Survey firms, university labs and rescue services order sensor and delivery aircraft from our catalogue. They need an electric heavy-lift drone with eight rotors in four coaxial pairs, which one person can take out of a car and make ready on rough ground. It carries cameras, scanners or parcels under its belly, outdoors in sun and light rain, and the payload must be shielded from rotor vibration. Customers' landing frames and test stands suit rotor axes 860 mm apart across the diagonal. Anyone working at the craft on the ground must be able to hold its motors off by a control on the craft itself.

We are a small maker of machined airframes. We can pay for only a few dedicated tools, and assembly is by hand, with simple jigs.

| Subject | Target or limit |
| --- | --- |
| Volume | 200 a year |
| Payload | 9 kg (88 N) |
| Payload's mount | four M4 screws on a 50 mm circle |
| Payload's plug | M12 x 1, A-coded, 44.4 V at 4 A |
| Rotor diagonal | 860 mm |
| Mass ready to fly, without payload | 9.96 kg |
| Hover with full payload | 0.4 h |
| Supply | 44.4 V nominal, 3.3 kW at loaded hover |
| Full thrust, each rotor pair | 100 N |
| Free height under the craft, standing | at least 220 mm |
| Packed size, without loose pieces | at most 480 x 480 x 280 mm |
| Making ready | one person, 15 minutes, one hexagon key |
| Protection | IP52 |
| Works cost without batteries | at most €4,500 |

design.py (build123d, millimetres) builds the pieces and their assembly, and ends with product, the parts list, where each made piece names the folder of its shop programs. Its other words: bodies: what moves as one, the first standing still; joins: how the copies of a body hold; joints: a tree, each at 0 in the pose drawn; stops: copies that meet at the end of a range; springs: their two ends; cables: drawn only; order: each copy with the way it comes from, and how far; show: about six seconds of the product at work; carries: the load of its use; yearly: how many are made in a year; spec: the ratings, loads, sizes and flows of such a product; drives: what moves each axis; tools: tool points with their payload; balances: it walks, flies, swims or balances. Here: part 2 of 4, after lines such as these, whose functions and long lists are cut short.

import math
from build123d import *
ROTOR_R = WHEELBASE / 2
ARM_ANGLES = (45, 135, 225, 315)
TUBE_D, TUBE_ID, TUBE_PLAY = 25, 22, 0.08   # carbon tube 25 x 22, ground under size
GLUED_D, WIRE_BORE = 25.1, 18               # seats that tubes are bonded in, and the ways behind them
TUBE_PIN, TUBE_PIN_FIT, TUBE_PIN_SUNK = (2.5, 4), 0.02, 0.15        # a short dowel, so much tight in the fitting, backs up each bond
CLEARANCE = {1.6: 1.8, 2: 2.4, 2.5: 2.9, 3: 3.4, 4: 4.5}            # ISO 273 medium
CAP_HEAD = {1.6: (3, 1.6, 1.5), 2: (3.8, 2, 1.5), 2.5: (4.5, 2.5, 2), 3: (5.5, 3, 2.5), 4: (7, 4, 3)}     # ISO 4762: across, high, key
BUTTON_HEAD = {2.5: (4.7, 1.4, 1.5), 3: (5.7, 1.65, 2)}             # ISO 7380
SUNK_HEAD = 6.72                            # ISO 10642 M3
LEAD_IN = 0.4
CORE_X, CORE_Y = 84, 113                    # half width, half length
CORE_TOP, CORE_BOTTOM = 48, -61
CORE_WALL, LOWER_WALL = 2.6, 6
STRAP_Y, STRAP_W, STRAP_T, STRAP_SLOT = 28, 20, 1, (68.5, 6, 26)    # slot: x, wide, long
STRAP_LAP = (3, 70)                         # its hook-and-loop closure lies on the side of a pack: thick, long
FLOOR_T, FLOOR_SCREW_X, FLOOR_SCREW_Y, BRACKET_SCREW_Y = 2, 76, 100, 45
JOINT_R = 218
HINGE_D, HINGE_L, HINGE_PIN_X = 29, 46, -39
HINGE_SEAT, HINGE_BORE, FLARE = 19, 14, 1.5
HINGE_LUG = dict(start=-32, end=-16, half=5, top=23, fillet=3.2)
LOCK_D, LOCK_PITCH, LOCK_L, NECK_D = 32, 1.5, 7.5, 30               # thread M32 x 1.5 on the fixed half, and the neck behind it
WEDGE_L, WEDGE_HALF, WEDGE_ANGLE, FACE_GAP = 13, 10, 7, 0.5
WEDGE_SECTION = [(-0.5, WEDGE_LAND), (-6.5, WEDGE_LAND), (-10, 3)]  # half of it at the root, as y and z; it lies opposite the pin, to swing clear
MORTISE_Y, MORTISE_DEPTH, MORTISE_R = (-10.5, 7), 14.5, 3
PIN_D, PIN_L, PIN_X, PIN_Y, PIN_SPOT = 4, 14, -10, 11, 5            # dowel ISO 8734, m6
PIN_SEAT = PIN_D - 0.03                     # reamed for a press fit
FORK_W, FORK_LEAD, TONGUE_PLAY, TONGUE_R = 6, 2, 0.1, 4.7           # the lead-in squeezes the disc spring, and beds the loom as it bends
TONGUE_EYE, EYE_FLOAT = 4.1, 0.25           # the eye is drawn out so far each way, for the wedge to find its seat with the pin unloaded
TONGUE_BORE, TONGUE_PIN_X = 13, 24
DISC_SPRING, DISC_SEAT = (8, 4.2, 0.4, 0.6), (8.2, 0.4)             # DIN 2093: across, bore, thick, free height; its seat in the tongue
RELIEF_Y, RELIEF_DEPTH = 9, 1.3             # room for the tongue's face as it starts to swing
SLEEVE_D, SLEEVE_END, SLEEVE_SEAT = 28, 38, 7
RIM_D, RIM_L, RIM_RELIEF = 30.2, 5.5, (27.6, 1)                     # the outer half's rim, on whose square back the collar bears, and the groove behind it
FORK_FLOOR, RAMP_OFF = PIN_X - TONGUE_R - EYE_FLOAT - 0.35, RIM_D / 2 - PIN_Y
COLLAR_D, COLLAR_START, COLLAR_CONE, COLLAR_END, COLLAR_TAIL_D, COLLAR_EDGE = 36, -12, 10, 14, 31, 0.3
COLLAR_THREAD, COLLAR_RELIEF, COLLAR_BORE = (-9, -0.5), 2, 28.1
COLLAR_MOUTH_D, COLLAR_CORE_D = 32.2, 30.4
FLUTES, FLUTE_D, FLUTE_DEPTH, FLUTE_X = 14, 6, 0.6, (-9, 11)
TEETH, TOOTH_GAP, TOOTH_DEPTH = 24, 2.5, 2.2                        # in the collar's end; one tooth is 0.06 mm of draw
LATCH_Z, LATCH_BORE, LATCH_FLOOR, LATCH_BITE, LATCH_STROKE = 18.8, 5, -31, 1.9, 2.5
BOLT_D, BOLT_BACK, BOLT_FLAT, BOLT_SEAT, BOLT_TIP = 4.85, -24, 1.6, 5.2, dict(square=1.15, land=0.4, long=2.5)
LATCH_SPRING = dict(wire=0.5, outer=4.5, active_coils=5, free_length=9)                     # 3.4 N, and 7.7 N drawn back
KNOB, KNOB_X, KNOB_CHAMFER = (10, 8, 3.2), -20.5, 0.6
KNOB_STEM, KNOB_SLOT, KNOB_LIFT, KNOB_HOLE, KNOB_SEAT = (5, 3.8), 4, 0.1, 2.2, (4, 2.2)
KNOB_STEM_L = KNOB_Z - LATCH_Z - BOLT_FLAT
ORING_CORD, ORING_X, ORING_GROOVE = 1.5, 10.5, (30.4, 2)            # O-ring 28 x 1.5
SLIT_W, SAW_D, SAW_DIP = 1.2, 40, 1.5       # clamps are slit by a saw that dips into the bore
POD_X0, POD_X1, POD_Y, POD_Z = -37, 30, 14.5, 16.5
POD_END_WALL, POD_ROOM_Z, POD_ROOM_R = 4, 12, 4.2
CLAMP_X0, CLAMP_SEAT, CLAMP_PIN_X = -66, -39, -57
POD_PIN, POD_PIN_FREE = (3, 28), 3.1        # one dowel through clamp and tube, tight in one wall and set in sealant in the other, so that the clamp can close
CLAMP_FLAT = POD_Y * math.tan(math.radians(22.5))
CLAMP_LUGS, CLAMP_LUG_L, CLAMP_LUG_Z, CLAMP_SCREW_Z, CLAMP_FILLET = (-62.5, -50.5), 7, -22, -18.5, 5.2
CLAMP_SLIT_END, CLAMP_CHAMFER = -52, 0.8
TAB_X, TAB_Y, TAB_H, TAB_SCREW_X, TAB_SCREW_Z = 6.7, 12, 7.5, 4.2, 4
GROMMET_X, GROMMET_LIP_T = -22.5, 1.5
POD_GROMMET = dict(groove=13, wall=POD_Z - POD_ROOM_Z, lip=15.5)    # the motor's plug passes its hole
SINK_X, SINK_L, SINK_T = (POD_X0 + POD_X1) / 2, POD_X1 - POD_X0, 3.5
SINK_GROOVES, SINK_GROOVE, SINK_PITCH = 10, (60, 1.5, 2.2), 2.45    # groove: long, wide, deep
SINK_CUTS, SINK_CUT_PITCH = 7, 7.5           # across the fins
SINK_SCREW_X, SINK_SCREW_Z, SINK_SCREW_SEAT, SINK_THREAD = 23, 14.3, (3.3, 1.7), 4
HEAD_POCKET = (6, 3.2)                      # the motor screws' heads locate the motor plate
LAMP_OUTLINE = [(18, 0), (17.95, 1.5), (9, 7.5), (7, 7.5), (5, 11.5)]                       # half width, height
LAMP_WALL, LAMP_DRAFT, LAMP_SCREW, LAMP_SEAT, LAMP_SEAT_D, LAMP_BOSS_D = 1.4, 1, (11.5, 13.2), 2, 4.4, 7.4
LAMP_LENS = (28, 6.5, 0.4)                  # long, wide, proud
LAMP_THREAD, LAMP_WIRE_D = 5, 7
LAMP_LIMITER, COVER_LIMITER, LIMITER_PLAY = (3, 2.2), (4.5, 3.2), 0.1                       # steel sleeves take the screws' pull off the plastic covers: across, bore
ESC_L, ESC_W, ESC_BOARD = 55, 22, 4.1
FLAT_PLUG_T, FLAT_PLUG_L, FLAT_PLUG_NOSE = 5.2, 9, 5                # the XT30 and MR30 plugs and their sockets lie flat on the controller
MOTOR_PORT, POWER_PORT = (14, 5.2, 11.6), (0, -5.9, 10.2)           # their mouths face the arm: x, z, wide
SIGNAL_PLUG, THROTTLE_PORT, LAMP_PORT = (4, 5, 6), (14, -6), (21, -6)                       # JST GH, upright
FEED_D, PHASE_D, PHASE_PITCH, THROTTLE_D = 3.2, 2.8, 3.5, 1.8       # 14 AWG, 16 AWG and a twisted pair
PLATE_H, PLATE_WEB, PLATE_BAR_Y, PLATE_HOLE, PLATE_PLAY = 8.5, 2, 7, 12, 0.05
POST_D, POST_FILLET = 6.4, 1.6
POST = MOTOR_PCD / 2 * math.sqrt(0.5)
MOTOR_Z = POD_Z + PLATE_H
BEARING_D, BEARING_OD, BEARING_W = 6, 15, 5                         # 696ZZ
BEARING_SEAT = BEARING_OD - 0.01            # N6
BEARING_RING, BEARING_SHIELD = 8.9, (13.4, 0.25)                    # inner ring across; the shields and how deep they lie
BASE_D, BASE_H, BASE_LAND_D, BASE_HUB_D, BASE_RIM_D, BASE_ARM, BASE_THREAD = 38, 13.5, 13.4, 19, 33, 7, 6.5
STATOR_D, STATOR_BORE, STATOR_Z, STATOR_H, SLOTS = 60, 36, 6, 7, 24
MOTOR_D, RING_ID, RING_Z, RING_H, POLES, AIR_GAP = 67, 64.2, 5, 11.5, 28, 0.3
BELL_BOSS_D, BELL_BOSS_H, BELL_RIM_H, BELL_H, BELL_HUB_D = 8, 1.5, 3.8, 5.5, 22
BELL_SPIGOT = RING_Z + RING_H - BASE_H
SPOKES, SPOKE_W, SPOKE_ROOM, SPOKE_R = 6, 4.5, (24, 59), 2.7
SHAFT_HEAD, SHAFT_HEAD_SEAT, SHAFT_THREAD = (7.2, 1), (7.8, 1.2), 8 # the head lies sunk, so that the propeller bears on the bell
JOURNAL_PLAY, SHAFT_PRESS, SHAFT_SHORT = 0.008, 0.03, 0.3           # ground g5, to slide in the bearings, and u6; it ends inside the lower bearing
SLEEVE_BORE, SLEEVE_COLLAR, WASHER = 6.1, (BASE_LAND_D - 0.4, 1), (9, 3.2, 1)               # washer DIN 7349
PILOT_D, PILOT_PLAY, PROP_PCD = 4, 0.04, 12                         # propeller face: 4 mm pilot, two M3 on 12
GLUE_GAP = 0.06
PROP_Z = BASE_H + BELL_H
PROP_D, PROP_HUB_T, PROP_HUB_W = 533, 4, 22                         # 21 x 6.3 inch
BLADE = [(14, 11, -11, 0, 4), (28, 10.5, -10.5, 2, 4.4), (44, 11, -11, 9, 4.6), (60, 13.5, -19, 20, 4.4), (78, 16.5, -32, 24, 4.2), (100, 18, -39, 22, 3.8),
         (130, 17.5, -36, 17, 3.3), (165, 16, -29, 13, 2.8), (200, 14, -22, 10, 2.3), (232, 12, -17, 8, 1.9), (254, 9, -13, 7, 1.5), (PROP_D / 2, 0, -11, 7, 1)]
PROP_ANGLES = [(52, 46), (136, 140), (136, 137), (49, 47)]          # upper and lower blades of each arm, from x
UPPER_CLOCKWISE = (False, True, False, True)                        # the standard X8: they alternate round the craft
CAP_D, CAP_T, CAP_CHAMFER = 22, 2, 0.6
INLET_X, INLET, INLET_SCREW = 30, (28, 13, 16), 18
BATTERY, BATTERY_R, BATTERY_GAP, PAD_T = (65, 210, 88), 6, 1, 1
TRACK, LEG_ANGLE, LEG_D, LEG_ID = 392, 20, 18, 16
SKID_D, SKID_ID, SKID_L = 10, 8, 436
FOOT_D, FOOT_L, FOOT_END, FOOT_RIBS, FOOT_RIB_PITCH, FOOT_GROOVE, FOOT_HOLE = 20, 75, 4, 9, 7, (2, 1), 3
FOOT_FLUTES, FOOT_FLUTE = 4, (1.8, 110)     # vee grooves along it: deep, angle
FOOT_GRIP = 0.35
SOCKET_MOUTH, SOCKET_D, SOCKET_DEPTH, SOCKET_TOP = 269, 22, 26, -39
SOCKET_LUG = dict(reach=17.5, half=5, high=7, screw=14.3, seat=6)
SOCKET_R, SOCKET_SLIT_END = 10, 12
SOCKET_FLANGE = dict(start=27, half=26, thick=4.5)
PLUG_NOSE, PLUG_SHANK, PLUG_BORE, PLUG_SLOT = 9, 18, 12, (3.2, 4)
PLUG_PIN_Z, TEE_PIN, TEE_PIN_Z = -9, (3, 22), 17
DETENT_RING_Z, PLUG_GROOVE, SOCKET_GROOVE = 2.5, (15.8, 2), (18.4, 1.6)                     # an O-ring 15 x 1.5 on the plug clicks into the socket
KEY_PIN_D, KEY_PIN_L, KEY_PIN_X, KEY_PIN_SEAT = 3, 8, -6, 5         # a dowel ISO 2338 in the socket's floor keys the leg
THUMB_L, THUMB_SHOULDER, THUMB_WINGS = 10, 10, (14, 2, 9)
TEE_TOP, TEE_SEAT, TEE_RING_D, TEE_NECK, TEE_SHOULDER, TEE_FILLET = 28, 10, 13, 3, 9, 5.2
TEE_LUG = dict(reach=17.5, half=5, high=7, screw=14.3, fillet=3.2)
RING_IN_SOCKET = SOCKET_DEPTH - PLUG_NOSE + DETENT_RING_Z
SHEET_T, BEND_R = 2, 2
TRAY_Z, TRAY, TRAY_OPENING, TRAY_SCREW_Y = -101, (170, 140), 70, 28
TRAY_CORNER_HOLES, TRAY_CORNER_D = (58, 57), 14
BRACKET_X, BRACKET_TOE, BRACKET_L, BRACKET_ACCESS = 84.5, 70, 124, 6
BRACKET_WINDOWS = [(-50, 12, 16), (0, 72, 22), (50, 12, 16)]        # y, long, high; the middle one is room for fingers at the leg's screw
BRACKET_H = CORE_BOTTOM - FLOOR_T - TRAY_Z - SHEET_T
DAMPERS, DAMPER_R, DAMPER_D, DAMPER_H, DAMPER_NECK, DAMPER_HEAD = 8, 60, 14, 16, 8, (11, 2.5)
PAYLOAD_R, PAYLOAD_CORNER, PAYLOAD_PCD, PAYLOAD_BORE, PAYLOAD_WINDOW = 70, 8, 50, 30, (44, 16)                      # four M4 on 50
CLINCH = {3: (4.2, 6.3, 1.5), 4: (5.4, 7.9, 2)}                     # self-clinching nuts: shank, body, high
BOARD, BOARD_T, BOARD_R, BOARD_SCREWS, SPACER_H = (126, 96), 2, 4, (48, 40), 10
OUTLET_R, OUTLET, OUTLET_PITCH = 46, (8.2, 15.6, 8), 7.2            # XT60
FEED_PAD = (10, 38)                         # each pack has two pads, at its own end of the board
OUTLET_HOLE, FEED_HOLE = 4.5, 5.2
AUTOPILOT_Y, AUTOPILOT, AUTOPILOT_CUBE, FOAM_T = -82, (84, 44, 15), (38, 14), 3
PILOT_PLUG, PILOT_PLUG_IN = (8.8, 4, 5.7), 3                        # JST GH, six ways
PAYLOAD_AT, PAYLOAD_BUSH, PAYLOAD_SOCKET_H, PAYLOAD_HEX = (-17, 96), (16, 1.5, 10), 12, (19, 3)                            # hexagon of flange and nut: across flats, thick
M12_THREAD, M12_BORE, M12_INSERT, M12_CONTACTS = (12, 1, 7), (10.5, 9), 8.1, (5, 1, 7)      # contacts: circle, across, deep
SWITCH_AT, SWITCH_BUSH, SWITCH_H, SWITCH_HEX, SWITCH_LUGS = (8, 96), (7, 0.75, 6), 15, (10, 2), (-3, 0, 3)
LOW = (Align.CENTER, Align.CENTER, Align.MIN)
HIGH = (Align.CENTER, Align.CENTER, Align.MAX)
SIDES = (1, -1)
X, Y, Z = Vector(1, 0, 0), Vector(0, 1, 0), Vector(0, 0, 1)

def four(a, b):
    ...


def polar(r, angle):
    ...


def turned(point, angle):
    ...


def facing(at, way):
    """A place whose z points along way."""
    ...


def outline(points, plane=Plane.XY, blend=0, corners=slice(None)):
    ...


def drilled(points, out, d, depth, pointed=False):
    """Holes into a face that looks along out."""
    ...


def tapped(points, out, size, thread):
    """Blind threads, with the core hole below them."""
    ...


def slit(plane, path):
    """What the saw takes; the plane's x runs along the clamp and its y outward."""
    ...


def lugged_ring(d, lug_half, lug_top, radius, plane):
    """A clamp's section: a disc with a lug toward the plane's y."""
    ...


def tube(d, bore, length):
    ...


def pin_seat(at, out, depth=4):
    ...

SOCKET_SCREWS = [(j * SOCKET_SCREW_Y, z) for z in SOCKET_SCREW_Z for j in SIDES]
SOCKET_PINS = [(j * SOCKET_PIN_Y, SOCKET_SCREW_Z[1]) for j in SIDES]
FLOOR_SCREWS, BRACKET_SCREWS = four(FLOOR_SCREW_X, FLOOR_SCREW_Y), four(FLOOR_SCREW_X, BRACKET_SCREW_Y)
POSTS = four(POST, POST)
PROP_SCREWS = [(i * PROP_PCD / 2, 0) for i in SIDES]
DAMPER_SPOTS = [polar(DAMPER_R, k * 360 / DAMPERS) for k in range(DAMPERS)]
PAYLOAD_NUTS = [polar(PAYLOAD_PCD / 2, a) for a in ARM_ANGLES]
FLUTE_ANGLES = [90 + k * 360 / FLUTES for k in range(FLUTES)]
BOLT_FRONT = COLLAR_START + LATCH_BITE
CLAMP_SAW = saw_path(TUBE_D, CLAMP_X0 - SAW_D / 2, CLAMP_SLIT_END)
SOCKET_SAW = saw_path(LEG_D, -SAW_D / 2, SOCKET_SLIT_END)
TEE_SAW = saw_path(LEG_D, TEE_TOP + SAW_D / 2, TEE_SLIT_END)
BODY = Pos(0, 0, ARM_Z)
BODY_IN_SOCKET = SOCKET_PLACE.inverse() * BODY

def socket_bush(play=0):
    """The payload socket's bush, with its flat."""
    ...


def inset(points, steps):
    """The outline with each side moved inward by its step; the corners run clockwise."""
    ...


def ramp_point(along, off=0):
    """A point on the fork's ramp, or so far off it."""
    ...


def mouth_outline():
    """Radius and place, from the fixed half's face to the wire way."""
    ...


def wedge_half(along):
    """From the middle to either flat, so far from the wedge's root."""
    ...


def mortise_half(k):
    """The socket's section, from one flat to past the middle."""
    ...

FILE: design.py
def make_hinge_body():
    lug, r, seat, neck, crest = HINGE_LUG, HINGE_D / 2, GLUED_D / 2, NECK_D / 2, LOCK_D / 2
    lead = FORK_W / 2 + FORK_LEAD + RELIEF_DEPTH
    with BuildPart() as mortise:
        for k in SIDES:
            extrude(mortise_half(k), -HINGE_SEAT)
        split(bisect_by=Plane.YZ.offset(-MORTISE_DEPTH))
    with BuildPart() as part:
        revolve(outline([(-HINGE_L, 0), (-HINGE_L, r), (lug["end"], r), (lug["end"], neck), (-LOCK_L, neck), (-LOCK_L, crest), (neck - crest - FACE_GAP, crest), (-FACE_GAP, neck), (-FACE_GAP, 0)]), Axis.X)
        extrude(lugged_ring(HINGE_D, lug["half"], lug["top"], lug["fillet"], Plane.YZ.offset(lug["start"])), lug["end"] - lug["start"], dir=X)
        revolve(outline([(-HINGE_L, 0), (-HINGE_L, seat + LEAD_IN), (LEAD_IN - HINGE_L, seat), (-HINGE_SEAT, seat), (-HINGE_SEAT, HINGE_BORE / 2),
                         *((x, y) for y, x in mouth_outline()[::-1]), (-FACE_GAP, 0)]), Axis.X, mode=Mode.SUBTRACT)
        pin_seat((HINGE_PIN_X, 0, r), Z)
        add(mortise.part, mode=Mode.SUBTRACT)
        # the latch's bore, and the slot whose ends stop its button
        drilled([(lug["end"], 0, LATCH_Z)], X, LATCH_BORE, lug["end"] - LATCH_FLOOR)
        with BuildSketch(Plane.XY.offset(lug["top"])):
            with Locations((KNOB_X - LATCH_STROKE / 2, 0)):
                SlotOverall(KNOB_STEM[0] + LATCH_STROKE, KNOB_SLOT)
        extrude(amount=LATCH_Z - lug["top"], mode=Mode.SUBTRACT)
        # fork with its lead-in, ramp and pin
        Box(-FORK_FLOOR, LOCK_D, FORK_W, align=(Align.MAX, Align.MIN, Align.CENTER), mode=Mode.SUBTRACT)
        extrude(outline([(0, lead), (-lead, 0), (0, -lead)], Plane.XZ), LOCK_D, dir=Y, mode=Mode.SUBTRACT)
        extrude(outline([ramp_point(0), ramp_point(HINGE_L / 2), ramp_point(HINGE_L / 2, FORK_W), ramp_point(0, FORK_W)]), FORK_W / 2, both=True, mode=Mode.SUBTRACT)
        with Locations((0, RELIEF_Y, 0)):
            Box(RELIEF_DEPTH, LOCK_D, LOCK_D, align=(Align.MAX, Align.MIN, Align.CENTER), mode=Mode.SUBTRACT)
        drilled([(PIN_X, PIN_Y, r)], Z, PIN_SPOT, r - PIN_L / 2)
        drilled([(PIN_X, PIN_Y, r)], Z, PIN_SEAT, HINGE_D)
    return part.part


def wedge_section():
    return outline(WEDGE_SECTION + [(y, -z) for y, z in WEDGE_SECTION[::-1]], Plane.YZ)


def eye_slot(d):
    with BuildSketch() as sketch:
        with Locations((PIN_X, PIN_Y)):
            SlotCenterToCenter(2 * EYE_FLOAT, d)
    return sketch.sketch


def make_hinge_tongue():
    r, bore, seat, tip, half = RIM_D / 2, TONGUE_BORE / 2, GLUED_D / 2, PIN_X - TONGUE_R, (FORK_W - TONGUE_PLAY) / 2
    relief, sleeve, thin = RIM_L + RIM_RELIEF[1], SLEEVE_D / 2, wedge_half(WEDGE_L)
    with BuildPart() as kept:
        extrude(wedge_section(), WEDGE_L, dir=-X)
        extrude(outline([(0, WEDGE_HALF), (-WEDGE_L, thin), (-WEDGE_L, -thin), (0, -WEDGE_HALF)], Plane.XZ), r, both=True, mode=Mode.INTERSECT)
        with BuildSketch():
            with Locations((0, PIN_Y)):
                SlotCenterPoint((0, 0), (PIN_X, 0), 2 * TONGUE_R)
        extrude(amount=half, both=True)
        Box(2 * SLEEVE_END, 2 * RIM_D, 2 * RIM_D, align=(Align.MIN, Align.CENTER, Align.CENTER))
    with BuildPart() as part:
        revolve(outline([(tip, bore), (tip, r), (RIM_L, r), (RIM_L, RIM_RELIEF[0] / 2), (relief, RIM_RELIEF[0] / 2), (relief, sleeve), (SLEEVE_END - 0.6, sleeve), (SLEEVE_END, sleeve - 0.3),
                         (SLEEVE_END, seat + LEAD_IN), (SLEEVE_END - LEAD_IN, seat), (SLEEVE_SEAT, seat), (SLEEVE_SEAT, bore + FLARE), (SLEEVE_SEAT - FLARE, bore)]), Axis.X)
        add(kept.part, mode=Mode.INTERSECT)
        extrude(Pos(0, 0, half) * eye_slot(DISC_SEAT[0]), -DISC_SEAT[1], mode=Mode.SUBTRACT)
        extrude(eye_slot(TONGUE_EYE), half, both=True, mode=Mode.SUBTRACT)
        pin_seat((TONGUE_PIN_X, 0, -sleeve), -Z)
    return part.part


def make_lock_collar():
    """A union nut: it screws onto the fixed half and draws the wedge home by the outer half's rim. Thread, shoulder and wedge are greased: 950 N at 4 N m."""
    r, (groove_d, groove_w), (start, end) = COLLAR_D / 2, ORING_GROOVE, COLLAR_THREAD
    mouth, core, guide = COLLAR_MOUTH_D / 2, COLLAR_CORE_D / 2, COLLAR_BORE / 2
    with BuildPart() as part:
        revolve(outline([(COLLAR_START, mouth), (COLLAR_START, r - COLLAR_EDGE), (COLLAR_START + COLLAR_EDGE, r), (COLLAR_CONE, r), (COLLAR_END, COLLAR_TAIL_D / 2), (COLLAR_END, guide),
                         (ORING_X + groove_w / 2, guide), (ORING_X + groove_w / 2, groove_d / 2), (ORING_X - groove_w / 2, groove_d / 2), (ORING_X - groove_w / 2, guide),
                         (RIM_L, guide), (RIM_L, core), (COLLAR_RELIEF, core), (COLLAR_RELIEF, mouth), (end, mouth), (end, LOCK_D / 2),
                         (start, LOCK_D / 2), (start, mouth)]), Axis.X)
        with BuildSketch(Plane.YZ.offset(FLUTE_X[0])):
            with Locations(*[polar(r + FLUTE_D / 2 - FLUTE_DEPTH, a) for a in FLUTE_ANGLES]):
                Circle(FLUTE_D / 2)
        extrude(amount=FLUTE_X[1] - FLUTE_X[0], mode=Mode.SUBTRACT)
        with BuildSketch(Plane.YZ.offset(COLLAR_START)):
            with PolarLocations(r, TEETH, 90):
                Rectangle(COLLAR_D - COLLAR_BORE, TOOTH_GAP)
        extrude(amount=TOOTH_DEPTH, mode=Mode.SUBTRACT)
    return part.part


def make_hinge_spring():
    """Pressed from its free height with 210 N, it brakes the fold, so that a folded arm stays. Its rim lies in the seat, and the fork rides up its cone."""
    across, bore, thick, _ = DISC_SPRING
    high = DISC_SEAT[1] + TONGUE_PLAY / 2
    with BuildPart() as part:
        revolve(outline([(bore / 2, high - thick), (across / 2, 0), (across / 2, thick), (bore / 2, high)], Plane.XZ), Axis.Z)
    return part.part


def make_latch_bolt():
    """Its tip is square toward the teeth that would loosen the collar, and bevelled toward those that tighten it."""
    r, tip = BOLT_D / 2, BOLT_TIP
    heel = tip["square"] - tip["land"]
    with BuildPart() as part:
        revolve(outline([(BOLT_BACK, 0), (BOLT_BACK, r), (BOLT_FRONT, r), (BOLT_FRONT, 0)]), Axis.X)
        with Locations((BOLT_FRONT, tip["square"], 0)):
            Box(tip["long"], r, BOLT_D, align=(Align.MAX, Align.MIN, Align.CENTER), mode=Mode.SUBTRACT)
        extrude(outline([(BOLT_FRONT, heel), (BOLT_FRONT - BOLT_D, heel - BOLT_D), (BOLT_FRONT, heel - BOLT_D)]), r, both=True, mode=Mode.SUBTRACT)
        with Locations((KNOB_X, 0, BOLT_FLAT)):
            Box(BOLT_SEAT, BOLT_D, r, align=LOW, mode=Mode.SUBTRACT)
        drilled([(KNOB_X, 0, r)], Z, 2, BOLT_D)
    return part.part


def knob_plan():
    with BuildSketch() as sketch:
        RectangleRounded(*KNOB[:2], 1.5)
    return sketch.sketch


def make_latch_button():
    with BuildPart() as part:
        extrude(knob_plan(), KNOB[2])
        chamfer(part.edges().group_by(Axis.Z)[-1], KNOB_CHAMFER)
        with BuildSketch():
            SlotOverall(*KNOB_STEM)
        extrude(amount=-KNOB_STEM_L)
        drilled([(0, 0, KNOB[2])], Z, KNOB_HOLE, KNOB[2] + KNOB_STEM_L)
        drilled([(0, 0, KNOB[2])], Z, *KNOB_SEAT)
    return part.part


def make_latch_spring():
    return tube(LATCH_SPRING["outer"], LATCH_SPRING["outer"] - 2 * LATCH_SPRING["wire"], BOLT_BACK - LATCH_FLOOR)


# ================================================================ pod
def clamp_section():
    """An octagon with a lug below it."""
    f = CLAMP_FLAT
    with BuildSketch(Plane.YZ.offset(CLAMP_X0)) as section:
        add(outline([(f, POD_Y), (POD_Y, f), (POD_Y, -f), (f, -POD_Y), (f, CLAMP_LUG_Z), (-f, CLAMP_LUG_Z), (-f, -POD_Y), (-POD_Y, -f), (-POD_Y, f), (-f, POD_Y)]))
        fillet([v for v in section.vertices() if abs(v.Y + POD_Y) < 0.01], CLAMP_FILLET)
    return section.sketch


def make_pod_body():
    f, room = CLAMP_FLAT, (POD_X0 + POD_END_WALL, POD_X1 - POD_END_WALL)
    with BuildPart() as part:
        # clamp with two pinch lugs
        extrude(clamp_section(), POD_X0 - CLAMP_X0, dir=X)
        chamfer(part.faces().sort_by(Axis.X)[0].edges(), CLAMP_CHAMFER)
        for a, b in zip(CLAMP_LUGS, (CLAMP_LUGS[1] - CLAMP_LUG_L / 2, POD_X0)):
            with Locations((a + CLAMP_LUG_L / 2, 0, -POD_Y)):
                Box(b - a - CLAMP_LUG_L / 2, 2 * POD_Y, POD_Y, align=(Align.MIN, Align.CENTER, Align.MAX), mode=Mode.SUBTRACT)
        # box, with a pair of tabs for each motor plate
        with Locations((SINK_X, 0, 0)):
            Box(SINK_L, 2 * POD_Y, 2 * POD_Z)
        with Locations(*[(0, j * (POD_Y + TAB_Y) / 2, 0) for j in SIDES]):
            Box(2 * TAB_X, POD_Y - TAB_Y, 2 * (POD_Z + TAB_H))
        with BuildSketch(Plane.XZ):
            with Locations((SINK_X, 0)):
                RectangleRounded(room[1] - room[0], 2 * POD_ROOM_Z, POD_ROOM_R)
        extrude(amount=POD_Y, both=True, mode=Mode.SUBTRACT)
        drilled([(CLAMP_X0, 0, 0)], -X, TUBE_D, CLAMP_SEAT - CLAMP_X0)
        drilled([(CLAMP_X0, 0, 0)], -X, WIRE_BORE, room[0] + POD_ROOM_R - CLAMP_X0)
        with Locations(facing((CLAMP_X0, 0, 0), X)):
            Cone(TUBE_D / 2 + LEAD_IN, TUBE_D / 2, LEAD_IN, align=LOW, mode=Mode.SUBTRACT)
        extrude(slit(Plane(origin=(0, 0, 0), x_dir=X, z_dir=Y), CLAMP_SAW), SLIT_W, mode=Mode.SUBTRACT)
        drilled([(x, -f - 1, CLAMP_SCREW_Z) for x in CLAMP_LUGS], -Y, CLEARANCE[2.5], f + 1)
        drilled([(x, f + 1, CLAMP_SCREW_Z) for x in CLAMP_LUGS], Y, 2.5, f + 1)
        for j, d in zip(SIDES, (POD_PIN_FREE, POD_PIN[0] - TUBE_PIN_FIT)):
            drilled([(CLAMP_PIN_X, j * POD_Y, 0)], j * Y, d, POD_Y)
            drilled([(x, j * POD_Y, z) for x, z in four(TAB_SCREW_X, POD_Z + TAB_SCREW_Z)], j * Y, CLEARANCE[2.5], POD_Y - TAB_Y)
            tapped([(SINK_X + x, j * POD_Y, z) for x, z in four(SINK_SCREW_X, SINK_SCREW_Z)], j * Y, 1.6, SINK_THREAD)
        for k in SIDES:
            drilled([(x, y, k * POD_Z) for x, y in POSTS], k * Z, *HEAD_POCKET)
            drilled([(GROMMET_X, 0, k * POD_Z)], k * Z, POD_GROMMET["groove"], POD_Z)
        tapped([(POD_X1, y, z) for y, z in four(*LAMP_SCREW)], X, 2, LAMP_THREAD)
        drilled([(POD_X1, 0, 0)], X, LAMP_WIRE_D, POD_END_WALL)
    return part.part


def make_heat_sink():
    long, wide, deep = SINK_GROOVE
    with BuildPart() as part:
        Box(SINK_L, 2 * POD_Z, SINK_T, align=LOW)
        with BuildSketch(Plane.XY.offset(SINK_T)):
            with GridLocations(0, SINK_PITCH, 1, SINK_GROOVES):
                SlotOverall(long, wide)
            with GridLocations(SINK_CUT_PITCH, 0, SINK_CUTS, 1):
                Rectangle(wide, (SINK_GROOVES - 1) * SINK_PITCH)
        extrude(amount=-deep, mode=Mode.SUBTRACT)
        screws = [(x, y, SINK_T) for x, y in four(SINK_SCREW_X, SINK_SCREW_Z)]
        drilled(screws, Z, CLEARANCE[1.6], SINK_T)
        drilled(screws, Z, *SINK_SCREW_SEAT)
    return part.part


def lamp_form(wall=0):
    """The lamp cover as a solid; with a wall, the room in it."""
    rows = LAMP_OUTLINE + [(-x, z) for x, z in LAMP_OUTLINE[::-1]]
    rows = inset(rows[::-1], [wall] * (len(rows) - 1) + [0])
    half, top = POD_Z - wall, LAMP_OUTLINE[-1][1]
    lean = top * math.tan(math.radians(LAMP_DRAFT))
    with BuildPart() as part:
        extrude(outline(rows, Plane.XZ), POD_Z, both=True)
        extrude(outline([(-half, 0), (half, 0), (half - lean, top), (lean - half, top)], Plane.YZ), 2 * POD_Y, both=True, mode=Mode.INTERSECT)
    return part.part


def lamp_room():
    with BuildPart() as part:
        add(lamp_form(LAMP_WALL))
        for x, y in four(*LAMP_SCREW):
            with BuildSketch():
                with Locations((x + math.copysign(LAMP_BOSS_D / 2, x), y + math.copysign(LAMP_BOSS_D / 2, y))):
                    RectangleRounded(2 * LAMP_BOSS_D, 2 * LAMP_BOSS_D, LAMP_BOSS_D / 2)
            extrude(amount=LAMP_OUTLINE[-1][1], taper=-LAMP_DRAFT, mode=Mode.SUBTRACT)
    return part.part

def make_lamp_cover():
    high = LAMP_OUTLINE[-1][1]
    with BuildPart() as part:
        add(lamp_form())
        with BuildSketch(Plane.XY.offset(high)):
            SlotOverall(*LAMP_LENS[:2], rotation=90)
        extrude(amount=LAMP_LENS[2], taper=30)
        add(lamp_room(), mode=Mode.SUBTRACT)
        drilled([(x, y, 0) for x, y in four(*LAMP_SCREW)], -Z, LAMP_LIMITER[0] + LIMITER_PLAY, LAMP_SEAT)
        with Locations(*[(x, y, LAMP_SEAT) for x, y in four(*LAMP_SCREW)]):
            Cone(LAMP_SEAT_D / 2, LAMP_SEAT_D / 2 + high * math.tan(math.radians(LAMP_DRAFT)), high, align=LOW, mode=Mode.SUBTRACT)
    return part.part


# ================================================================ motor
def make_motor_plate():
    half = TAB_Y - PLATE_PLAY
    with BuildPart() as part:
        with BuildSketch() as plan:
            Rectangle(2 * POST, 2 * half)
            with Locations(*POSTS):
                Circle(POST_D / 2)
            fillet([v for v in plan.vertices() if abs(abs(v.Y) - half) < 0.01 or abs(abs(v.X) - POST) < 0.01], POST_FILLET)
        extrude(amount=PLATE_H)
        # air way between the two bars
        with Locations((0, 0, PLATE_WEB)):
            Box(4 * POST, 2 * PLATE_BAR_Y, PLATE_H, align=LOW, mode=Mode.SUBTRACT)
        drilled([(0, 0, PLATE_H)], Z, PLATE_HOLE, PLATE_H)
        drilled([(x, y, PLATE_H) for x, y in POSTS], Z, CLEARANCE[3], PLATE_H)
        for j in SIDES:
            drilled([(i * TAB_SCREW_X, j * half, TAB_SCREW_Z) for i in SIDES], j * Y, 2.5, half - PLATE_BAR_Y)
    return part.part


def spoke_windows(count, spoke, inner_d, outer_d, radius, start):
    with BuildSketch() as sketch:
        Circle(outer_d / 2)
        Circle(inner_d / 2, mode=Mode.SUBTRACT)
        with PolarLocations(outer_d / 2, count, start):
            Rectangle(outer_d, spoke, mode=Mode.SUBTRACT)
        fillet([v for face in sketch.faces() for v in face.vertices() if abs(v.Y) > 0.01 or v.X < 0 and abs(v.Y) > 0.01], radius)
    return sketch.sketch


def base_windows():
    return spoke_windows(len(POSTS), BASE_ARM, BASE_HUB_D, BASE_RIM_D, SPOKE_R, 45)


def bell_windows():
    return spoke_windows(SPOKES, SPOKE_W, *SPOKE_ROOM, SPOKE_R, 0)


def make_motor_base():
    seat, land, stator = BEARING_SEAT / 2, BASE_LAND_D / 2, (STATOR_BORE - GLUE_GAP) / 2
    with BuildPart() as part:
        revolve(outline([(seat + 0.3, 0), (BASE_D / 2, 0), (BASE_D / 2, STATOR_Z), (stator, STATOR_Z), (stator, BASE_H - LEAD_IN), (stator - LEAD_IN, BASE_H), (seat + 0.3, BASE_H), (seat, BASE_H - 0.3),
                         (seat, BASE_H - BEARING_W), (land, BASE_H - BEARING_W), (land, BEARING_W), (seat, BEARING_W), (seat, 0.3)], Plane.XZ), Axis.Z)
        extrude(base_windows(), BASE_H, mode=Mode.SUBTRACT)
        tapped([(x, y, 0) for x, y in POSTS], -Z, 3, BASE_THREAD)
    return part.part


def make_motor_bell():
    bore, spigot, boss = BEARING_D / 2, (RING_ID - GLUE_GAP) / 2, BELL_BOSS_D / 2
    seat, floor = SHAFT_HEAD_SEAT[0] / 2, BELL_H - SHAFT_HEAD_SEAT[1]
    with BuildPart() as part:
        revolve(outline([(bore, 0), (boss, 0), (boss, BELL_BOSS_H), (spigot - 0.3, BELL_BOSS_H), (spigot, BELL_BOSS_H + 0.3), (spigot, BELL_SPIGOT), (MOTOR_D / 2, BELL_SPIGOT), (MOTOR_D / 2, BELL_RIM_H),
                         (BELL_HUB_D / 2, BELL_H), (seat, BELL_H), (seat, floor), (bore, floor)], Plane.XZ), Axis.Z)
        extrude(bell_windows(), BELL_H, mode=Mode.SUBTRACT)
        drilled([(x, y, BELL_H) for x, y in PROP_SCREWS], Z, 3, BELL_H - BELL_BOSS_H)
    return part.part


def shaft_outline():
    """Radius and height, from the retainer's end to the propeller's pilot."""
    r, press, head, pilot = (BEARING_D - JOURNAL_PLAY) / 2, (BEARING_D + SHAFT_PRESS) / 2, SHAFT_HEAD[0] / 2, (PILOT_D - PILOT_PLAY) / 2
    under, tip = PROP_Z - SHAFT_HEAD_SEAT[1], PROP_Z + PROP_HUB_T + CAP_T
    over = under + SHAFT_HEAD[1]
    return [(r - 0.3, SHAFT_SHORT), (r, SHAFT_SHORT + 0.3), (r, BASE_H), (press, BASE_H + 0.5), (press, under), (head, under), (head, over), (pilot, over), (pilot, tip - LEAD_IN), (pilot - LEAD_IN, tip)]


def make_motor_shaft():
    rows = shaft_outline()
    with BuildPart() as part:
        revolve(outline([(0, rows[0][1]), *rows, (0, rows[-1][1])], Plane.XZ), Axis.Z)
        tapped([(0, 0, SHAFT_SHORT)], -Z, 3, SHAFT_THREAD)
    return part.part


def sleeve_outline():
    """Radius and height, from the top down; the collar centres it in the base until the shaft is in."""
    r, collar, long = BEARING_RING / 2, SLEEVE_COLLAR[0] / 2, BASE_H - 2 * BEARING_W
    return [(r, long), (r, (long + SLEEVE_COLLAR[1]) / 2), (collar, (long + SLEEVE_COLLAR[1]) / 2), (collar, (long - SLEEVE_COLLAR[1]) / 2), (r, (long - SLEEVE_COLLAR[1]) / 2), (r, 0)]


def make_bearing_sleeve():
    """Between the inner rings, ground to match the land between the outer ones: the retainer screw clamps through it."""
    rows, bore = sleeve_outline(), SLEEVE_BORE / 2
    with BuildPart() as part:
        revolve(outline([(bore, rows[0][1] - LEAD_IN), (bore + LEAD_IN, rows[0][1]), *rows, (bore, 0)], Plane.XZ), Axis.Z)
    return part.part


def make_propeller_cap():
    with BuildPart() as part:
        Cylinder(CAP_D / 2, CAP_T, align=LOW)
        chamfer(part.edges().sort_by(Axis.Z)[-1], CAP_CHAMFER)
        drilled([(0, 0, CAP_T)], Z, PILOT_D + 0.1, CAP_T)
        drilled([(x, y, CAP_T) for x, y in PROP_SCREWS], Z, CLEARANCE[3], CAP_T)
    return part.part


def make_stator():
    """Frameless 6007 stator: 24 teeth, a coil on each, and the block where the three leads start."""
    tooth, coil, shoe = 2.2, 5, 1.2
    root, tip = STATOR_BORE / 2 + 3.5, STATOR_D / 2 - shoe
    with BuildPart() as part:
        with BuildSketch():
            Circle(STATOR_D / 2)
            Circle(tip, mode=Mode.SUBTRACT)
            with PolarLocations(tip, SLOTS, 180 / SLOTS):
                Rectangle(4 * shoe, 1.6, mode=Mode.SUBTRACT)
            with PolarLocations((root + tip) / 2, SLOTS):
                Rectangle(tip - root + shoe, tooth)
            Circle(root)
            Circle(STATOR_BORE / 2, mode=Mode.SUBTRACT)
        extrude(amount=STATOR_H)
        with BuildSketch(*[Plane(origin=(*polar(root + 0.5, a), STATOR_H / 2), x_dir=Z, z_dir=(*polar(1, a), 0)) for a in range(0, 360, 360 // SLOTS)]):
            RectangleRounded(STATOR_H + 2.8, coil, 1.5)
        extrude(amount=tip - root - 1.2)
        with Locations((GROMMET_X - 0.2, 0, 0)):
            Box(4, 3 * PHASE_PITCH, 3, align=HIGH)
    return part.part


def make_magnet_ring():
    """Frameless 6007 rotor: a steel yoke with 28 magnets."""
    inner = STATOR_D / 2 + AIR_GAP
    with BuildPart() as part:
        add(tube(MOTOR_D, RING_ID, RING_H))
        with BuildSketch(Plane.XY.offset(STATOR_Z - RING_Z)):
            with PolarLocations(inner, POLES):
                Rectangle(RING_ID / 2 - inner + 0.2, 5.4, align=(Align.MIN, Align.CENTER))
        extrude(amount=STATOR_H)
    return part.part


def blade_section(r, lead, trail, angle, thick, hand):
    """A cambered aerofoil; at the root it is as full as the hub."""
    chord, camber = lead - trail, min(angle / 6, 1) * 0.035
    full = 0.5 if angle > 2 else 0.15
    faces = []
    for side in SIDES:
        spots = []
        for t in (0, 0.04, 0.15, 0.35, 0.6, 0.85, 1):
            height = (4 * t * (1 - t)) ** full * (1.25 - 0.75 * t if angle > 2 else 1) * thick / 2
            y, z = turned((lead - t * chord, side * height + camber * chord * 4 * t * (1 - t)), angle)
            spots.append(Vector(r, hand * y, z))
        faces.append(Edge.make_spline(spots, parameters=list(range(7))))
    return Wire(faces)


def make_propeller(hand):
    """hand 1 turns anticlockwise from above, -1 clockwise."""
    blade = Solid.make_loft([blade_section(r, lead, trail, angle, thick - 0.4 * (r == BLADE[0][0]), hand) for r, lead, trail, angle, thick in BLADE])
    with BuildPart() as part:
        with BuildSketch():
            RectangleRounded(2 * BLADE[0][0] + 4, PROP_HUB_W + 0.6, 1)
        extrude(amount=PROP_HUB_T / 2, both=True)
        add([blade, blade.rotate(Axis.Z, 180)])
        drilled([(0, 0, PROP_HUB_T)], Z, PILOT_D, 2 * PROP_HUB_T)
        drilled([(x, y, PROP_HUB_T) for x, y in PROP_SCREWS], Z, 3.2, 2 * PROP_HUB_T)
    return part.part


# ================================================================ landing gear
def socket_section():
    """A ring drawn out to a lug on the inner side; the outer side is left square, to be rounded."""
    lug, r = SOCKET_LUG, SOCKET_D / 2
    corner = math.hypot(lug["reach"], lug["half"])
    touch = polar(r, 180 - math.degrees(math.atan2(lug["half"], lug["reach"]) + math.acos(r / corner)))
    with BuildSketch() as section:
        Circle(r)
        Rectangle(r, SOCKET_D, align=(Align.MIN, Align.CENTER))
        add(outline([touch, (-lug["reach"], lug["half"]), (-lug["reach"], -lug["half"]), (touch[0], -touch[1])]))
    return section.sketch


def make_leg_socket():
    lug, flange, r = SOCKET_LUG, SOCKET_FLANGE, SOCKET_D / 2
    with BuildPart() as ears:
        with Locations((0, 0, flange["start"])):
            Box(SOCKET_D, 2 * flange["half"], SOCKET_DEPTH, align=LOW)
        with Locations(BODY_IN_SOCKET * Pos(CORE_X + flange["thick"], 0, SOCKET_TOP)):
            Box(SOCKET_D, 2 * flange["half"], 60, align=(Align.MAX, Align.CENTER, Align.CENTER), mode=Mode.INTERSECT)
    with BuildPart() as part:
        extrude(socket_section(), 2 * SOCKET_DEPTH, dir=Z)
        fillet(part.edges().filter_by(Axis.Z).group_by(Axis.X)[-1], SOCKET_R)
        with Locations((0, 0, flange["start"])):
            Box(r, SOCKET_D, SOCKET_DEPTH, align=(Align.MAX, Align.CENTER, Align.MIN))
        add(ears.part)
        with BuildSketch(Plane.XZ):
            with Locations((-r, lug["high"])):
                Rectangle(SOCKET_D, 4 * SOCKET_DEPTH, align=(Align.MAX, Align.MIN))
        extrude(amount=r, both=True, mode=Mode.SUBTRACT)
        # the face that lies on the core's wall, and the level top
        with Locations(BODY_IN_SOCKET * Pos(CORE_X, 0, CORE_BOTTOM - 8)):
            Box(SOCKET_D, 3 * SOCKET_D, 60, align=(Align.MAX, Align.CENTER, Align.MIN), mode=Mode.SUBTRACT)
        with Locations(BODY_IN_SOCKET * Pos(CORE_X, 0, SOCKET_TOP)):
            Box(60, 3 * SOCKET_D, 30, align=LOW, mode=Mode.SUBTRACT)
        drilled([(0, 0, 0)], -Z, LEG_D, SOCKET_DEPTH)
        Cone(LEG_D / 2 + LEAD_IN, LEG_D / 2, LEAD_IN, align=LOW, mode=Mode.SUBTRACT)
        drilled([(0, 0, RING_IN_SOCKET - SOCKET_GROOVE[1] / 2)], -Z, *SOCKET_GROOVE)
        # pinch clamp, key pin and screws
        extrude(slit(Plane(origin=(0, 0, 0), x_dir=Z, z_dir=-Y), SOCKET_SAW), SLIT_W, mode=Mode.SUBTRACT)
        screw = (-lug["screw"], lug["high"] / 2)
        drilled([(screw[0], r, screw[1])], Y, lug["seat"], r - lug["half"])
        drilled([(screw[0], r, screw[1])], Y, CLEARANCE[3], r)
        drilled([(screw[0], -r, screw[1])], -Y, 3, r)
        drilled([(KEY_PIN_X, 0, SOCKET_DEPTH)], -Z, KEY_PIN_D - 0.02, KEY_PIN_SEAT)
        drilled([(KEY_PIN_X, 0, SOCKET_DEPTH)], -Z, KEY_PIN_D - 0.2, KEY_PIN_SEAT + 1, pointed=True)
        out = Plane(BODY_IN_SOCKET).x_dir
        for spots, d in ((SOCKET_SCREWS, CLEARANCE[4]), (SOCKET_PINS, KEY_PIN_D + 0.02)):
            drilled([(BODY_IN_SOCKET * Pos(CORE_X, y, z)).position for y, z in spots], -out, d, flange["thick"])
    return part.part


def make_leg_plug():
    nose, shank = (LEG_D - TUBE_PLAY) / 2, LEG_ID / 2 - 0.05
    with BuildPart() as part:
        revolve(outline([(0, -PLUG_SHANK), (shank - LEAD_IN, -PLUG_SHANK), (shank, LEAD_IN - PLUG_SHANK), (shank, 0), (nose, 0), (nose, PLUG_NOSE - 0.8), (nose - 0.8, PLUG_NOSE), (0, PLUG_NOSE)], Plane.XZ), Axis.Z)
        drilled([(0, 0, -PLUG_SHANK)], -Z, PLUG_BORE, PLUG_SHANK - 3, pointed=True)
        with Locations((0, 0, PLUG_NOSE)):
            Box(LEG_D, *PLUG_SLOT, align=HIGH, mode=Mode.SUBTRACT)
        add(Pos(0, 0, DETENT_RING_Z - PLUG_GROOVE[1] / 2) * tube(LEG_D, *PLUG_GROOVE), mode=Mode.SUBTRACT)
        pin_seat((0, shank, PLUG_PIN_Z), Y)
    return part.part


def tee_clamp():
    return lugged_ring(SOCKET_D, TEE_LUG["half"], TEE_LUG["reach"], TEE_LUG["fillet"], Plane(origin=(0, 0, TEE_TOP), x_dir=-X, z_dir=Z))


def tee_side():
    """The ring round the skid, flaring to the leg's barrel."""
    r, ring = SOCKET_D / 2 + 1, TEE_RING_D / 2
    with BuildSketch(Plane.XZ) as side:
        Circle(ring)
        add(outline([(ring, 0), (ring, TEE_NECK), (r, TEE_SHOULDER), (r, TEE_TOP), (-r, TEE_TOP), (-r, TEE_SHOULDER), (-ring, TEE_NECK), (-ring, 0)]))
        fillet([v for v in side.vertices() if abs(v.Y - TEE_NECK) < 0.01], TEE_FILLET)
    return side.sketch


def make_tee():
    lug, r, ring = TEE_LUG, SOCKET_D / 2, TEE_RING_D / 2
    with BuildPart() as part:
        with Locations((0, 0, TEE_TOP)):
            Cylinder(r, TEE_TOP + ring, align=HIGH)
        extrude(tee_clamp(), lug["high"], dir=-Z)
        extrude(tee_side(), SOCKET_D, both=True, mode=Mode.INTERSECT)
        drilled([(0, 0, TEE_TOP)], Z, LEG_D, TEE_TOP - TEE_SEAT)
        with Locations((0, 0, TEE_TOP)):
            Cone(LEG_D / 2, LEG_D / 2 + LEAD_IN, LEAD_IN, align=HIGH, mode=Mode.SUBTRACT)
        drilled([(0, r, 0)], Y, SKID_D, SOCKET_D)
        drilled([(r, 0, TEE_PIN_Z)], X, TEE_PIN[0] - TUBE_PIN_FIT, SOCKET_D)
        extrude(slit(Plane(origin=(0, 0, 0), x_dir=Z, z_dir=X), TEE_SAW), SLIT_W, mode=Mode.SUBTRACT)
        screw = (-lug["screw"], TEE_TOP - lug["high"] / 2)
        drilled([(lug["half"] + 1, *screw)], X, CLEARANCE[2.5], lug["half"] + 1)
        drilled([(-lug["half"] - 1, *screw)], -X, 2.5, lug["half"] + 1)
    return part.part


def make_foot():
    r, (wide, deep) = FOOT_D / 2, FOOT_GROOVE
    with BuildPart() as part:
        revolve(outline([(FOOT_HOLE / 2, 0), (r - 1, 0), (r, 1), (r, FOOT_L - 5), (r - 3, FOOT_L), (SKID_D / 2 - FOOT_GRIP, FOOT_L), (SKID_D / 2 - FOOT_GRIP, FOOT_END), (FOOT_HOLE / 2, FOOT_END)], Plane.XZ), Axis.Z)
        with Locations(*[(0, 0, (k + 1) * FOOT_RIB_PITCH) for k in range(FOOT_RIBS)]):
            Torus(r + wide - deep, wide, mode=Mode.SUBTRACT)
        with BuildSketch():
            with PolarLocations(r - FOOT_FLUTE[0], FOOT_FLUTES, 45):
                Polygon((0, 0), polar(r, -FOOT_FLUTE[1] / 2), polar(r, FOOT_FLUTE[1] / 2), align=None)
        extrude(amount=FOOT_L, mode=Mode.SUBTRACT)
    return part.part


# ================================================================ payload isolator
def make_tray_bracket():
    """A channel; its origin is on the outside of the web, level with the lower flange's underside."""
    toe, t = BRACKET_TOE - BRACKET_X, SHEET_T
    screw = FLOOR_SCREW_X - BRACKET_X
    with BuildPart() as part:
        with BuildSketch(Plane.XZ) as section:
            add(outline([(toe, 0), (0, 0), (0, BRACKET_H), (toe, BRACKET_H), (toe, BRACKET_H - t), (-t, BRACKET_H - t), (-t, t), (toe, t)]))
            fillet([v for v in section.vertices() if abs(v.X + t) < 0.01], BEND_R)
            fillet([v for v in section.vertices() if abs(v.X) < 0.01], BEND_R + t)
        extrude(amount=BRACKET_L / 2, both=True)
        with BuildSketch(Plane.YZ):
            for y, long, high in BRACKET_WINDOWS:
                with Locations((y, BRACKET_H / 2)):
                    RectangleRounded(long, high, 4)
        extrude(amount=-t, mode=Mode.SUBTRACT)
        drilled([(screw, j * BRACKET_SCREW_Y, BRACKET_H) for j in SIDES], Z, CLEARANCE[3], t)
        drilled([(screw, j * BRACKET_SCREW_Y, 0) for j in SIDES], -Z, BRACKET_ACCESS, t)
        drilled([(screw, j * TRAY_SCREW_Y, 0) for j in SIDES], -Z, CLINCH[3][0], t)
    return part.part


def make_tray_plate():
    with BuildPart() as part:
        with BuildSketch():
            RectangleRounded(*TRAY, 3)
            Circle(TRAY_OPENING / 2, mode=Mode.SUBTRACT)
            for spots, d in ((DAMPER_SPOTS, DAMPER_NECK), (four(FLOOR_SCREW_X, TRAY_SCREW_Y), CLEARANCE[3]), (BRACKET_SCREWS, BRACKET_ACCESS), (four(*TRAY_CORNER_HOLES), TRAY_CORNER_D)):
                with Locations(*spots):
                    Circle(d / 2, mode=Mode.SUBTRACT)
        extrude(amount=SHEET_T)
    return part.part


def make_payload_plate():
    with BuildPart() as part:
        with BuildSketch() as plan:
            RegularPolygon(PAYLOAD_R, DAMPERS)
            fillet(plan.vertices(), PAYLOAD_CORNER)
            Circle(PAYLOAD_BORE / 2, mode=Mode.SUBTRACT)
            with Locations(*DAMPER_SPOTS):
                Circle(DAMPER_NECK / 2, mode=Mode.SUBTRACT)
            with Locations(*PAYLOAD_NUTS):
                Circle(CLINCH[4][0] / 2, mode=Mode.SUBTRACT)
            with PolarLocations(PAYLOAD_WINDOW[0], DAMPERS, 180 / DAMPERS):
                Circle(PAYLOAD_WINDOW[1] / 2, mode=Mode.SUBTRACT)
        extrude(amount=SHEET_T)
    return part.part


def make_damper():
    (head_d, head_h), r, neck = DAMPER_HEAD, DAMPER_D / 2, DAMPER_NECK / 2
    half = [(1.5, DAMPER_H / 2 + SHEET_T + head_h), (neck - 0.5, DAMPER_H / 2 + SHEET_T + head_h), (head_d / 2, DAMPER_H / 2 + SHEET_T + 0.6), (head_d / 2, DAMPER_H / 2 + SHEET_T), (neck, DAMPER_H / 2 + SHEET_T),
            (neck, DAMPER_H / 2), (r, DAMPER_H / 2), (r, DAMPER_H / 2 - 2), (r - 1, DAMPER_H / 2 - 2.6), (r, DAMPER_H / 2 - 4)]
    with BuildPart() as part:
        revolve(outline(half + [(x, -z) for x, z in half[::-1]], Plane.XZ), Axis.Z)
    return part.part


# ================================================================ electrics
def make_power_board():
    with BuildPart() as part:
        with BuildSketch():
            RectangleRounded(*BOARD, BOARD_R)
            with Locations(*four(*BOARD_SCREWS)):
                Circle(1.6, mode=Mode.SUBTRACT)
            with Locations(*[turned((OUTLET_R, j * OUTLET_PITCH / 2), a) for a in ARM_ANGLES for j in SIDES]):
                Circle(OUTLET_HOLE / 2, mode=Mode.SUBTRACT)
            with Locations(*four(*FEED_PAD)):
                Circle(FEED_HOLE / 2, mode=Mode.SUBTRACT)
        extrude(amount=BOARD_T)
    return part.part


def make_speed_controller():
    """Heat spreader, two rows of transistors, board, capacitors, processor and four keyed sockets; z runs from the heat sink inward."""
    with BuildPart() as part:
        Box(ESC_L, ESC_W, 1.5, align=LOW)
        with Locations((0, 0, 1.5)):
            with GridLocations(8, 9, 6, 2):
                Box(5, 6, 1, align=LOW)
        with Locations((0, 0, 2.5)):
            Box(ESC_L, ESC_W, ESC_BOARD - 2.5, align=LOW)
        with Locations((-22, 0, ESC_BOARD)):
            Box(7, 7, 1, align=LOW)
        with Locations((-9, 7, ESC_BOARD)):
            with GridLocations(6.5, 0, 3, 1):
                Box(5.7, 5, 1.2, align=LOW)
        for x, y, wide in (MOTOR_PORT, POWER_PORT):
            mouth = Plane.YZ.offset(x - SINK_X) * Pos(y, ESC_BOARD + FLAT_PLUG_T / 2)
            with Locations(mouth):
                Box(wide, FLAT_PLUG_T, FLAT_PLUG_L, align=LOW)
            extrude(mouth * keyed(wide - 1.4, FLAT_PLUG_T - 1.4), FLAT_PLUG_NOSE + 0.5, mode=Mode.SUBTRACT)
        wide, long, high = SIGNAL_PLUG
        for x, y in (THROTTLE_PORT, LAMP_PORT):
            with Locations((x - SINK_X, y, ESC_BOARD)):
                Box(wide + 1.2, long + 1.2, high - 2, align=LOW)
            extrude(Pos(x - SINK_X, y, ESC_BOARD) * keyed(wide, long), high, mode=Mode.SUBTRACT)
    return part.part


def make_flat_plug(wide):
    """Its nose points along z from its shoulder."""
    with BuildPart() as part:
        extrude(keyed(wide, FLAT_PLUG_T), -FLAT_PLUG_L)
        extrude(keyed(wide - 1.4, FLAT_PLUG_T - 1.4), FLAT_PLUG_NOSE)
    return part.part


def make_signal_plug():
    with BuildPart() as part:
        extrude(keyed(*SIGNAL_PLUG[:2]), SIGNAL_PLUG[2])
    return part.part


def make_lamp():
    with BuildPart() as part:
        with BuildSketch():
            RegularPolygon(9, 6, rotation=30)
        extrude(amount=1.5)
        with Locations((0, 0, 1.5)):
            Cylinder(3.5, 1.8, align=LOW)
        with Locations((0, 0, 3.3)):
            Sphere(2.7, arc_size1=0, align=LOW)
    return part.part


def make_grommet(holes, groove, wall, lip):
    """Slit to go round its leads, with a tight hole for each. Its lip lies on z = 0, and its barb under the wall."""
    with BuildPart() as part:
        revolve(outline([(0, -wall - 1), (groove / 2, -wall - 1), (groove / 2 + 0.6, -wall), (groove / 2, -wall), (groove / 2, 0), (lip / 2, 0), (lip / 2, GROMMET_LIP_T), (0, GROMMET_LIP_T)], Plane.XZ), Axis.Z)
        for d, (x, y) in holes:
            drilled([(x, y, GROMMET_LIP_T)], Z, d, wall + 3)
    return part.part


def make_battery():
    with BuildPart() as part:
        with BuildSketch(Plane.XZ):
            RectangleRounded(BATTERY[0], BATTERY[2], BATTERY_R, align=(Align.CENTER, Align.MIN))
        extrude(amount=BATTERY[1] / 2, both=True)
    return part.part


def make_strap():
    """Round both packs, through the deck's slots and under the deck."""
    wide, high = 2 * BATTERY[0] + BATTERY_GAP, BATTERY[2] + PAD_T + CORE_WALL
    with BuildPart() as part:
        for grow, mode in ((STRAP_T, Mode.ADD), (0, Mode.SUBTRACT)):
            with BuildSketch(Plane.XZ) as loop:
                with Locations((0, high / 2)):
                    Rectangle(wide + 2 * grow, high + 2 * grow)
                fillet(loop.vertices().group_by(Axis.Y)[-1], BATTERY_R + grow)
            extrude(amount=STRAP_W / 2, both=True, mode=mode)
        with Locations((wide / 2, 0, high / 2)):
            Box(STRAP_LAP[0] + STRAP_T, STRAP_W, STRAP_LAP[1], align=(Align.MIN, Align.CENTER, Align.CENTER))
    return part.part


def keyed(wide, long):
    """A plug's outline: two corners are cut, so that it goes in one way only."""
    with BuildSketch() as sketch:
        Rectangle(wide, long)
        chamfer(sketch.vertices().group_by(Axis.X if wide > long else Axis.Y)[-1], min(wide, long) / 4)
    return sketch.sketch


def make_inlet():
    wide, long, high = INLET
    with BuildPart() as part:
        Box(wide, long, high, align=HIGH)
        with BuildSketch():
            RectangleRounded(2 * INLET_SCREW + 7, long + 2, 2)
            with Locations(*[(i * INLET_SCREW, 0) for i in SIDES]):
                Circle(1.6, mode=Mode.SUBTRACT)
        extrude(amount=2)
        extrude(Pos(0, 0, 2) * keyed(wide - 3, long - 3), -10, mode=Mode.SUBTRACT)
    return part.part


def make_battery_plug():
    wide, long, high = INLET
    with BuildPart() as part:
        extrude(keyed(wide, long), high)
        extrude(keyed(wide - 3, long - 3), -9.5)
    return part.part


def make_outlet():
    wide, long, high = OUTLET
    with BuildPart() as part:
        extrude(keyed(wide, long), high)
        extrude(Pos(0, 0, high) * keyed(wide - 2, long - 2), 6)
    return part.part


def make_arm_plug():
    wide, long, high = OUTLET
    with BuildPart() as part:
        extrude(keyed(wide, long), 2 * high)
        extrude(keyed(wide - 2, long - 2), 6.5, mode=Mode.SUBTRACT)
    return part.part


def make_module(size, ports):
    """A cased unit with sockets in its top."""
    with BuildPart() as part:
        with BuildSketch():
            RectangleRounded(*size[:2], 3)
        extrude(amount=size[2])
        for x, y in ports:
            with Locations((x, y, size[2])):
                Box(9, 4, 0.6, align=HIGH, mode=Mode.SUBTRACT)
    return part.part


AUTOPILOT_PORTS = [(i * 31, y) for i in SIDES for y in (15, 5, -5, -15)]
STOP_PORT, MAST_PORT = AUTOPILOT_PORTS[3:5]


def make_pilot_plug():
    with BuildPart() as part:
        extrude(keyed(*PILOT_PLUG[:2]), PILOT_PLUG[2])
    return part.part


def make_autopilot():
    with BuildPart() as part:
        add(make_module(AUTOPILOT, AUTOPILOT_PORTS))
        with Locations((0, 0, AUTOPILOT[2])):
            Box(AUTOPILOT_CUBE[0], AUTOPILOT_CUBE[0], AUTOPILOT_CUBE[1], align=LOW)
        chamfer(part.edges().group_by(Axis.Z)[-1], 2)
        for x, y in (STOP_PORT, MAST_PORT):
            extrude(Pos(x, y, AUTOPILOT[2]) * keyed(*PILOT_PLUG[:2]), -PILOT_PLUG_IN, mode=Mode.SUBTRACT)
    return part.part


def make_autopilot_pad():
    with BuildPart() as part:
        with BuildSketch():
            RectangleRounded(AUTOPILOT[0] - 4, AUTOPILOT[1] - 4, 3)
        extrude(amount=FOAM_T)
    return part.part


def make_switch():
    """Body and lugs behind the panel, threaded bush and button through it."""
    with BuildPart() as part:
        Cylinder(4.75, 10, align=HIGH)
        with Locations(*[(x, 0) for x in SWITCH_LUGS]):
            Box(0.6, 2, SWITCH_H, align=HIGH)
        Cylinder(SWITCH_BUSH[0] / 2, SWITCH_BUSH[2], align=LOW)
        Cylinder(2, SWITCH_BUSH[2] + 3, align=LOW)
    return part.part


def make_payload_socket():
    """Sealing flange and body behind the panel, bush through it; inside that the coupling thread, the room for the plug's sleeve, and the keyed five-pole insert."""
    long, (circle, contact, deep) = PAYLOAD_BUSH[2], M12_CONTACTS
    with BuildPart() as part:
        with BuildSketch():
            RegularPolygon(PAYLOAD_HEX[0] / 2, 6, major_radius=False)
        extrude(amount=-PAYLOAD_HEX[1])
        Cylinder(M12_THREAD[0] / 2, PAYLOAD_SOCKET_H, align=HIGH)
        extrude(socket_bush(), long)
        drilled([(0, 0, long)], Z, M12_THREAD[0], M12_THREAD[2])
        drilled([(0, 0, long)], Z, *M12_BORE)
        Cylinder(M12_INSERT / 2, long, align=LOW)
        drilled([(x, y, long) for x, y in [(0, 0), *(polar(circle / 2, a) for a in ARM_ANGLES)]], Z, contact, deep)
        drilled([(0, M12_INSERT / 2, long)], Z, 1.5, deep)
    return part.part


def make_panel_nut(d, flats, thick):
    with BuildPart() as part:
        with BuildSketch():
            RegularPolygon(flats / 2, 6, major_radius=False)
            Circle(d / 2, mode=Mode.SUBTRACT)
        extrude(amount=thick)
    return part.part


# ================================================================ standard parts
def shank(d, length):
    tip = 0.12 * d
    return [(0, -length), (d / 2 - tip, -length), (d / 2, tip - length)]


def screw(rows, key, top, deep):
    with BuildPart() as part:
        revolve(outline(rows, Plane.XZ), Axis.Z)
        with BuildSketch(Plane.XY.offset(top)):
            RegularPolygon(key / 2, 6, major_radius=False)
        extrude(amount=-deep, mode=Mode.SUBTRACT)
    return part.part


def make_cap_screw(d, length):
    across, high, key = CAP_HEAD[d]
    return screw([*shank(d, length), (d / 2, 0), (across / 2, 0), (across / 2, 0.9 * high), (across / 2 - 0.08 * d, high), (0, high)], key, high, 0.55 * high)

def make_button_screw(d, length):
    across, high, key = BUTTON_HEAD[d]
    return screw([*shank(d, length), (d / 2, 0), (across / 2, 0), (across / 2, 0.15 * high), (0.42 * across, 0.5 * high), (0.62 * key, high), (0, high)], key, high, 0.6 * high)


def make_sunk_screw(length):
    return screw([*shank(3, length), (1.5, 1.5 - SUNK_HEAD / 2), (SUNK_HEAD / 2, 0), (0, 0)], 2, 0, 1.3)


def make_thumb_screw():
    span, thick, high = THUMB_WINGS
    with BuildPart() as part:
        revolve(outline([*shank(3, THUMB_L), (1.5, 0), (2.75, 0), (2.75, THUMB_SHOULDER + 3), (0, THUMB_SHOULDER + 3)], Plane.XZ), Axis.Z)
        with BuildSketch(Plane.XZ):
            with Locations((0, THUMB_SHOULDER)):
                RectangleRounded(span, high, 3, align=(Align.CENTER, Align.MIN))
        extrude(amount=thick / 2, both=True)
    return part.part


def make_set_screw(d, length):
    return screw([*shank(d, length), (d / 2, 0), (0, 0)], d / 2, 0, 0.4 * length)


def make_clinch_nut(d):
    neck, across, high = CLINCH[d]
    with BuildPart() as part:
        Cylinder(across / 2, high, align=LOW)
        Cylinder(neck / 2, 0.9, align=HIGH)
        Cylinder(d / 2, 2 * high, mode=Mode.SUBTRACT)
    return part.part


def make_dowel(d, length):
    with BuildPart() as part:
        Cylinder(d / 2, length, align=LOW)
        chamfer(part.edges().filter_by(GeomType.CIRCLE), 0.1 * d)
    return part.part


def make_bearing_outer():
    with BuildPart() as part:
        add(tube(BEARING_OD, BEARING_RING + 0.4, BEARING_W))
        chamfer(part.edges().filter_by(GeomType.CIRCLE).group_by(SortBy.RADIUS)[-1], 0.15)
        for z, out in ((0, -Z), (BEARING_W, Z)):
            drilled([(0, 0, z)], out, *BEARING_SHIELD)
    return part.part


def make_o_ring(seat):
    with BuildPart() as part:
        Torus((seat + ORING_CORD) / 2, ORING_CORD / 2)
    return part.part


def make_spacer():
    with BuildPart() as part:
        with BuildSketch():
            RegularPolygon(2.75, 6, major_radius=False)
            Circle(1.5, mode=Mode.SUBTRACT)
        extrude(amount=SPACER_H)
    return part.part


# ================================================================ where the copies stand
ARMS = [BODY * Rot(0, 0, a) for a in ARM_ANGLES]
JOINTS = [arm * Pos(JOINT_R, 0, 0) for arm in ARMS]
PODS = [arm * Pos(ROTOR_R, 0, 0) for arm in ARMS]
HALVES = [pod * Rot(flip, 0, 0) for pod in PODS for flip in (0, 180)]       # each pod's upper half, then its lower
MOTORS = [half * Pos(0, 0, MOTOR_Z) for half in HALVES]
ROTORS = [motor * Rot(0, 0, k * (angle - a)) for motor, a, angle, k in zip(MOTORS, [a for a in ARM_ANGLES for _ in SIDES], sum(PROP_ANGLES, ()), SIDES * 4)]
# The rotors of a pair turn opposite ways, and so do neighbours, or the craft couldn't steer its heading: this sets each propeller's hand
CLOCKWISE = [hand == upper for hand in UPPER_CLOCKWISE for upper in (True, False)]
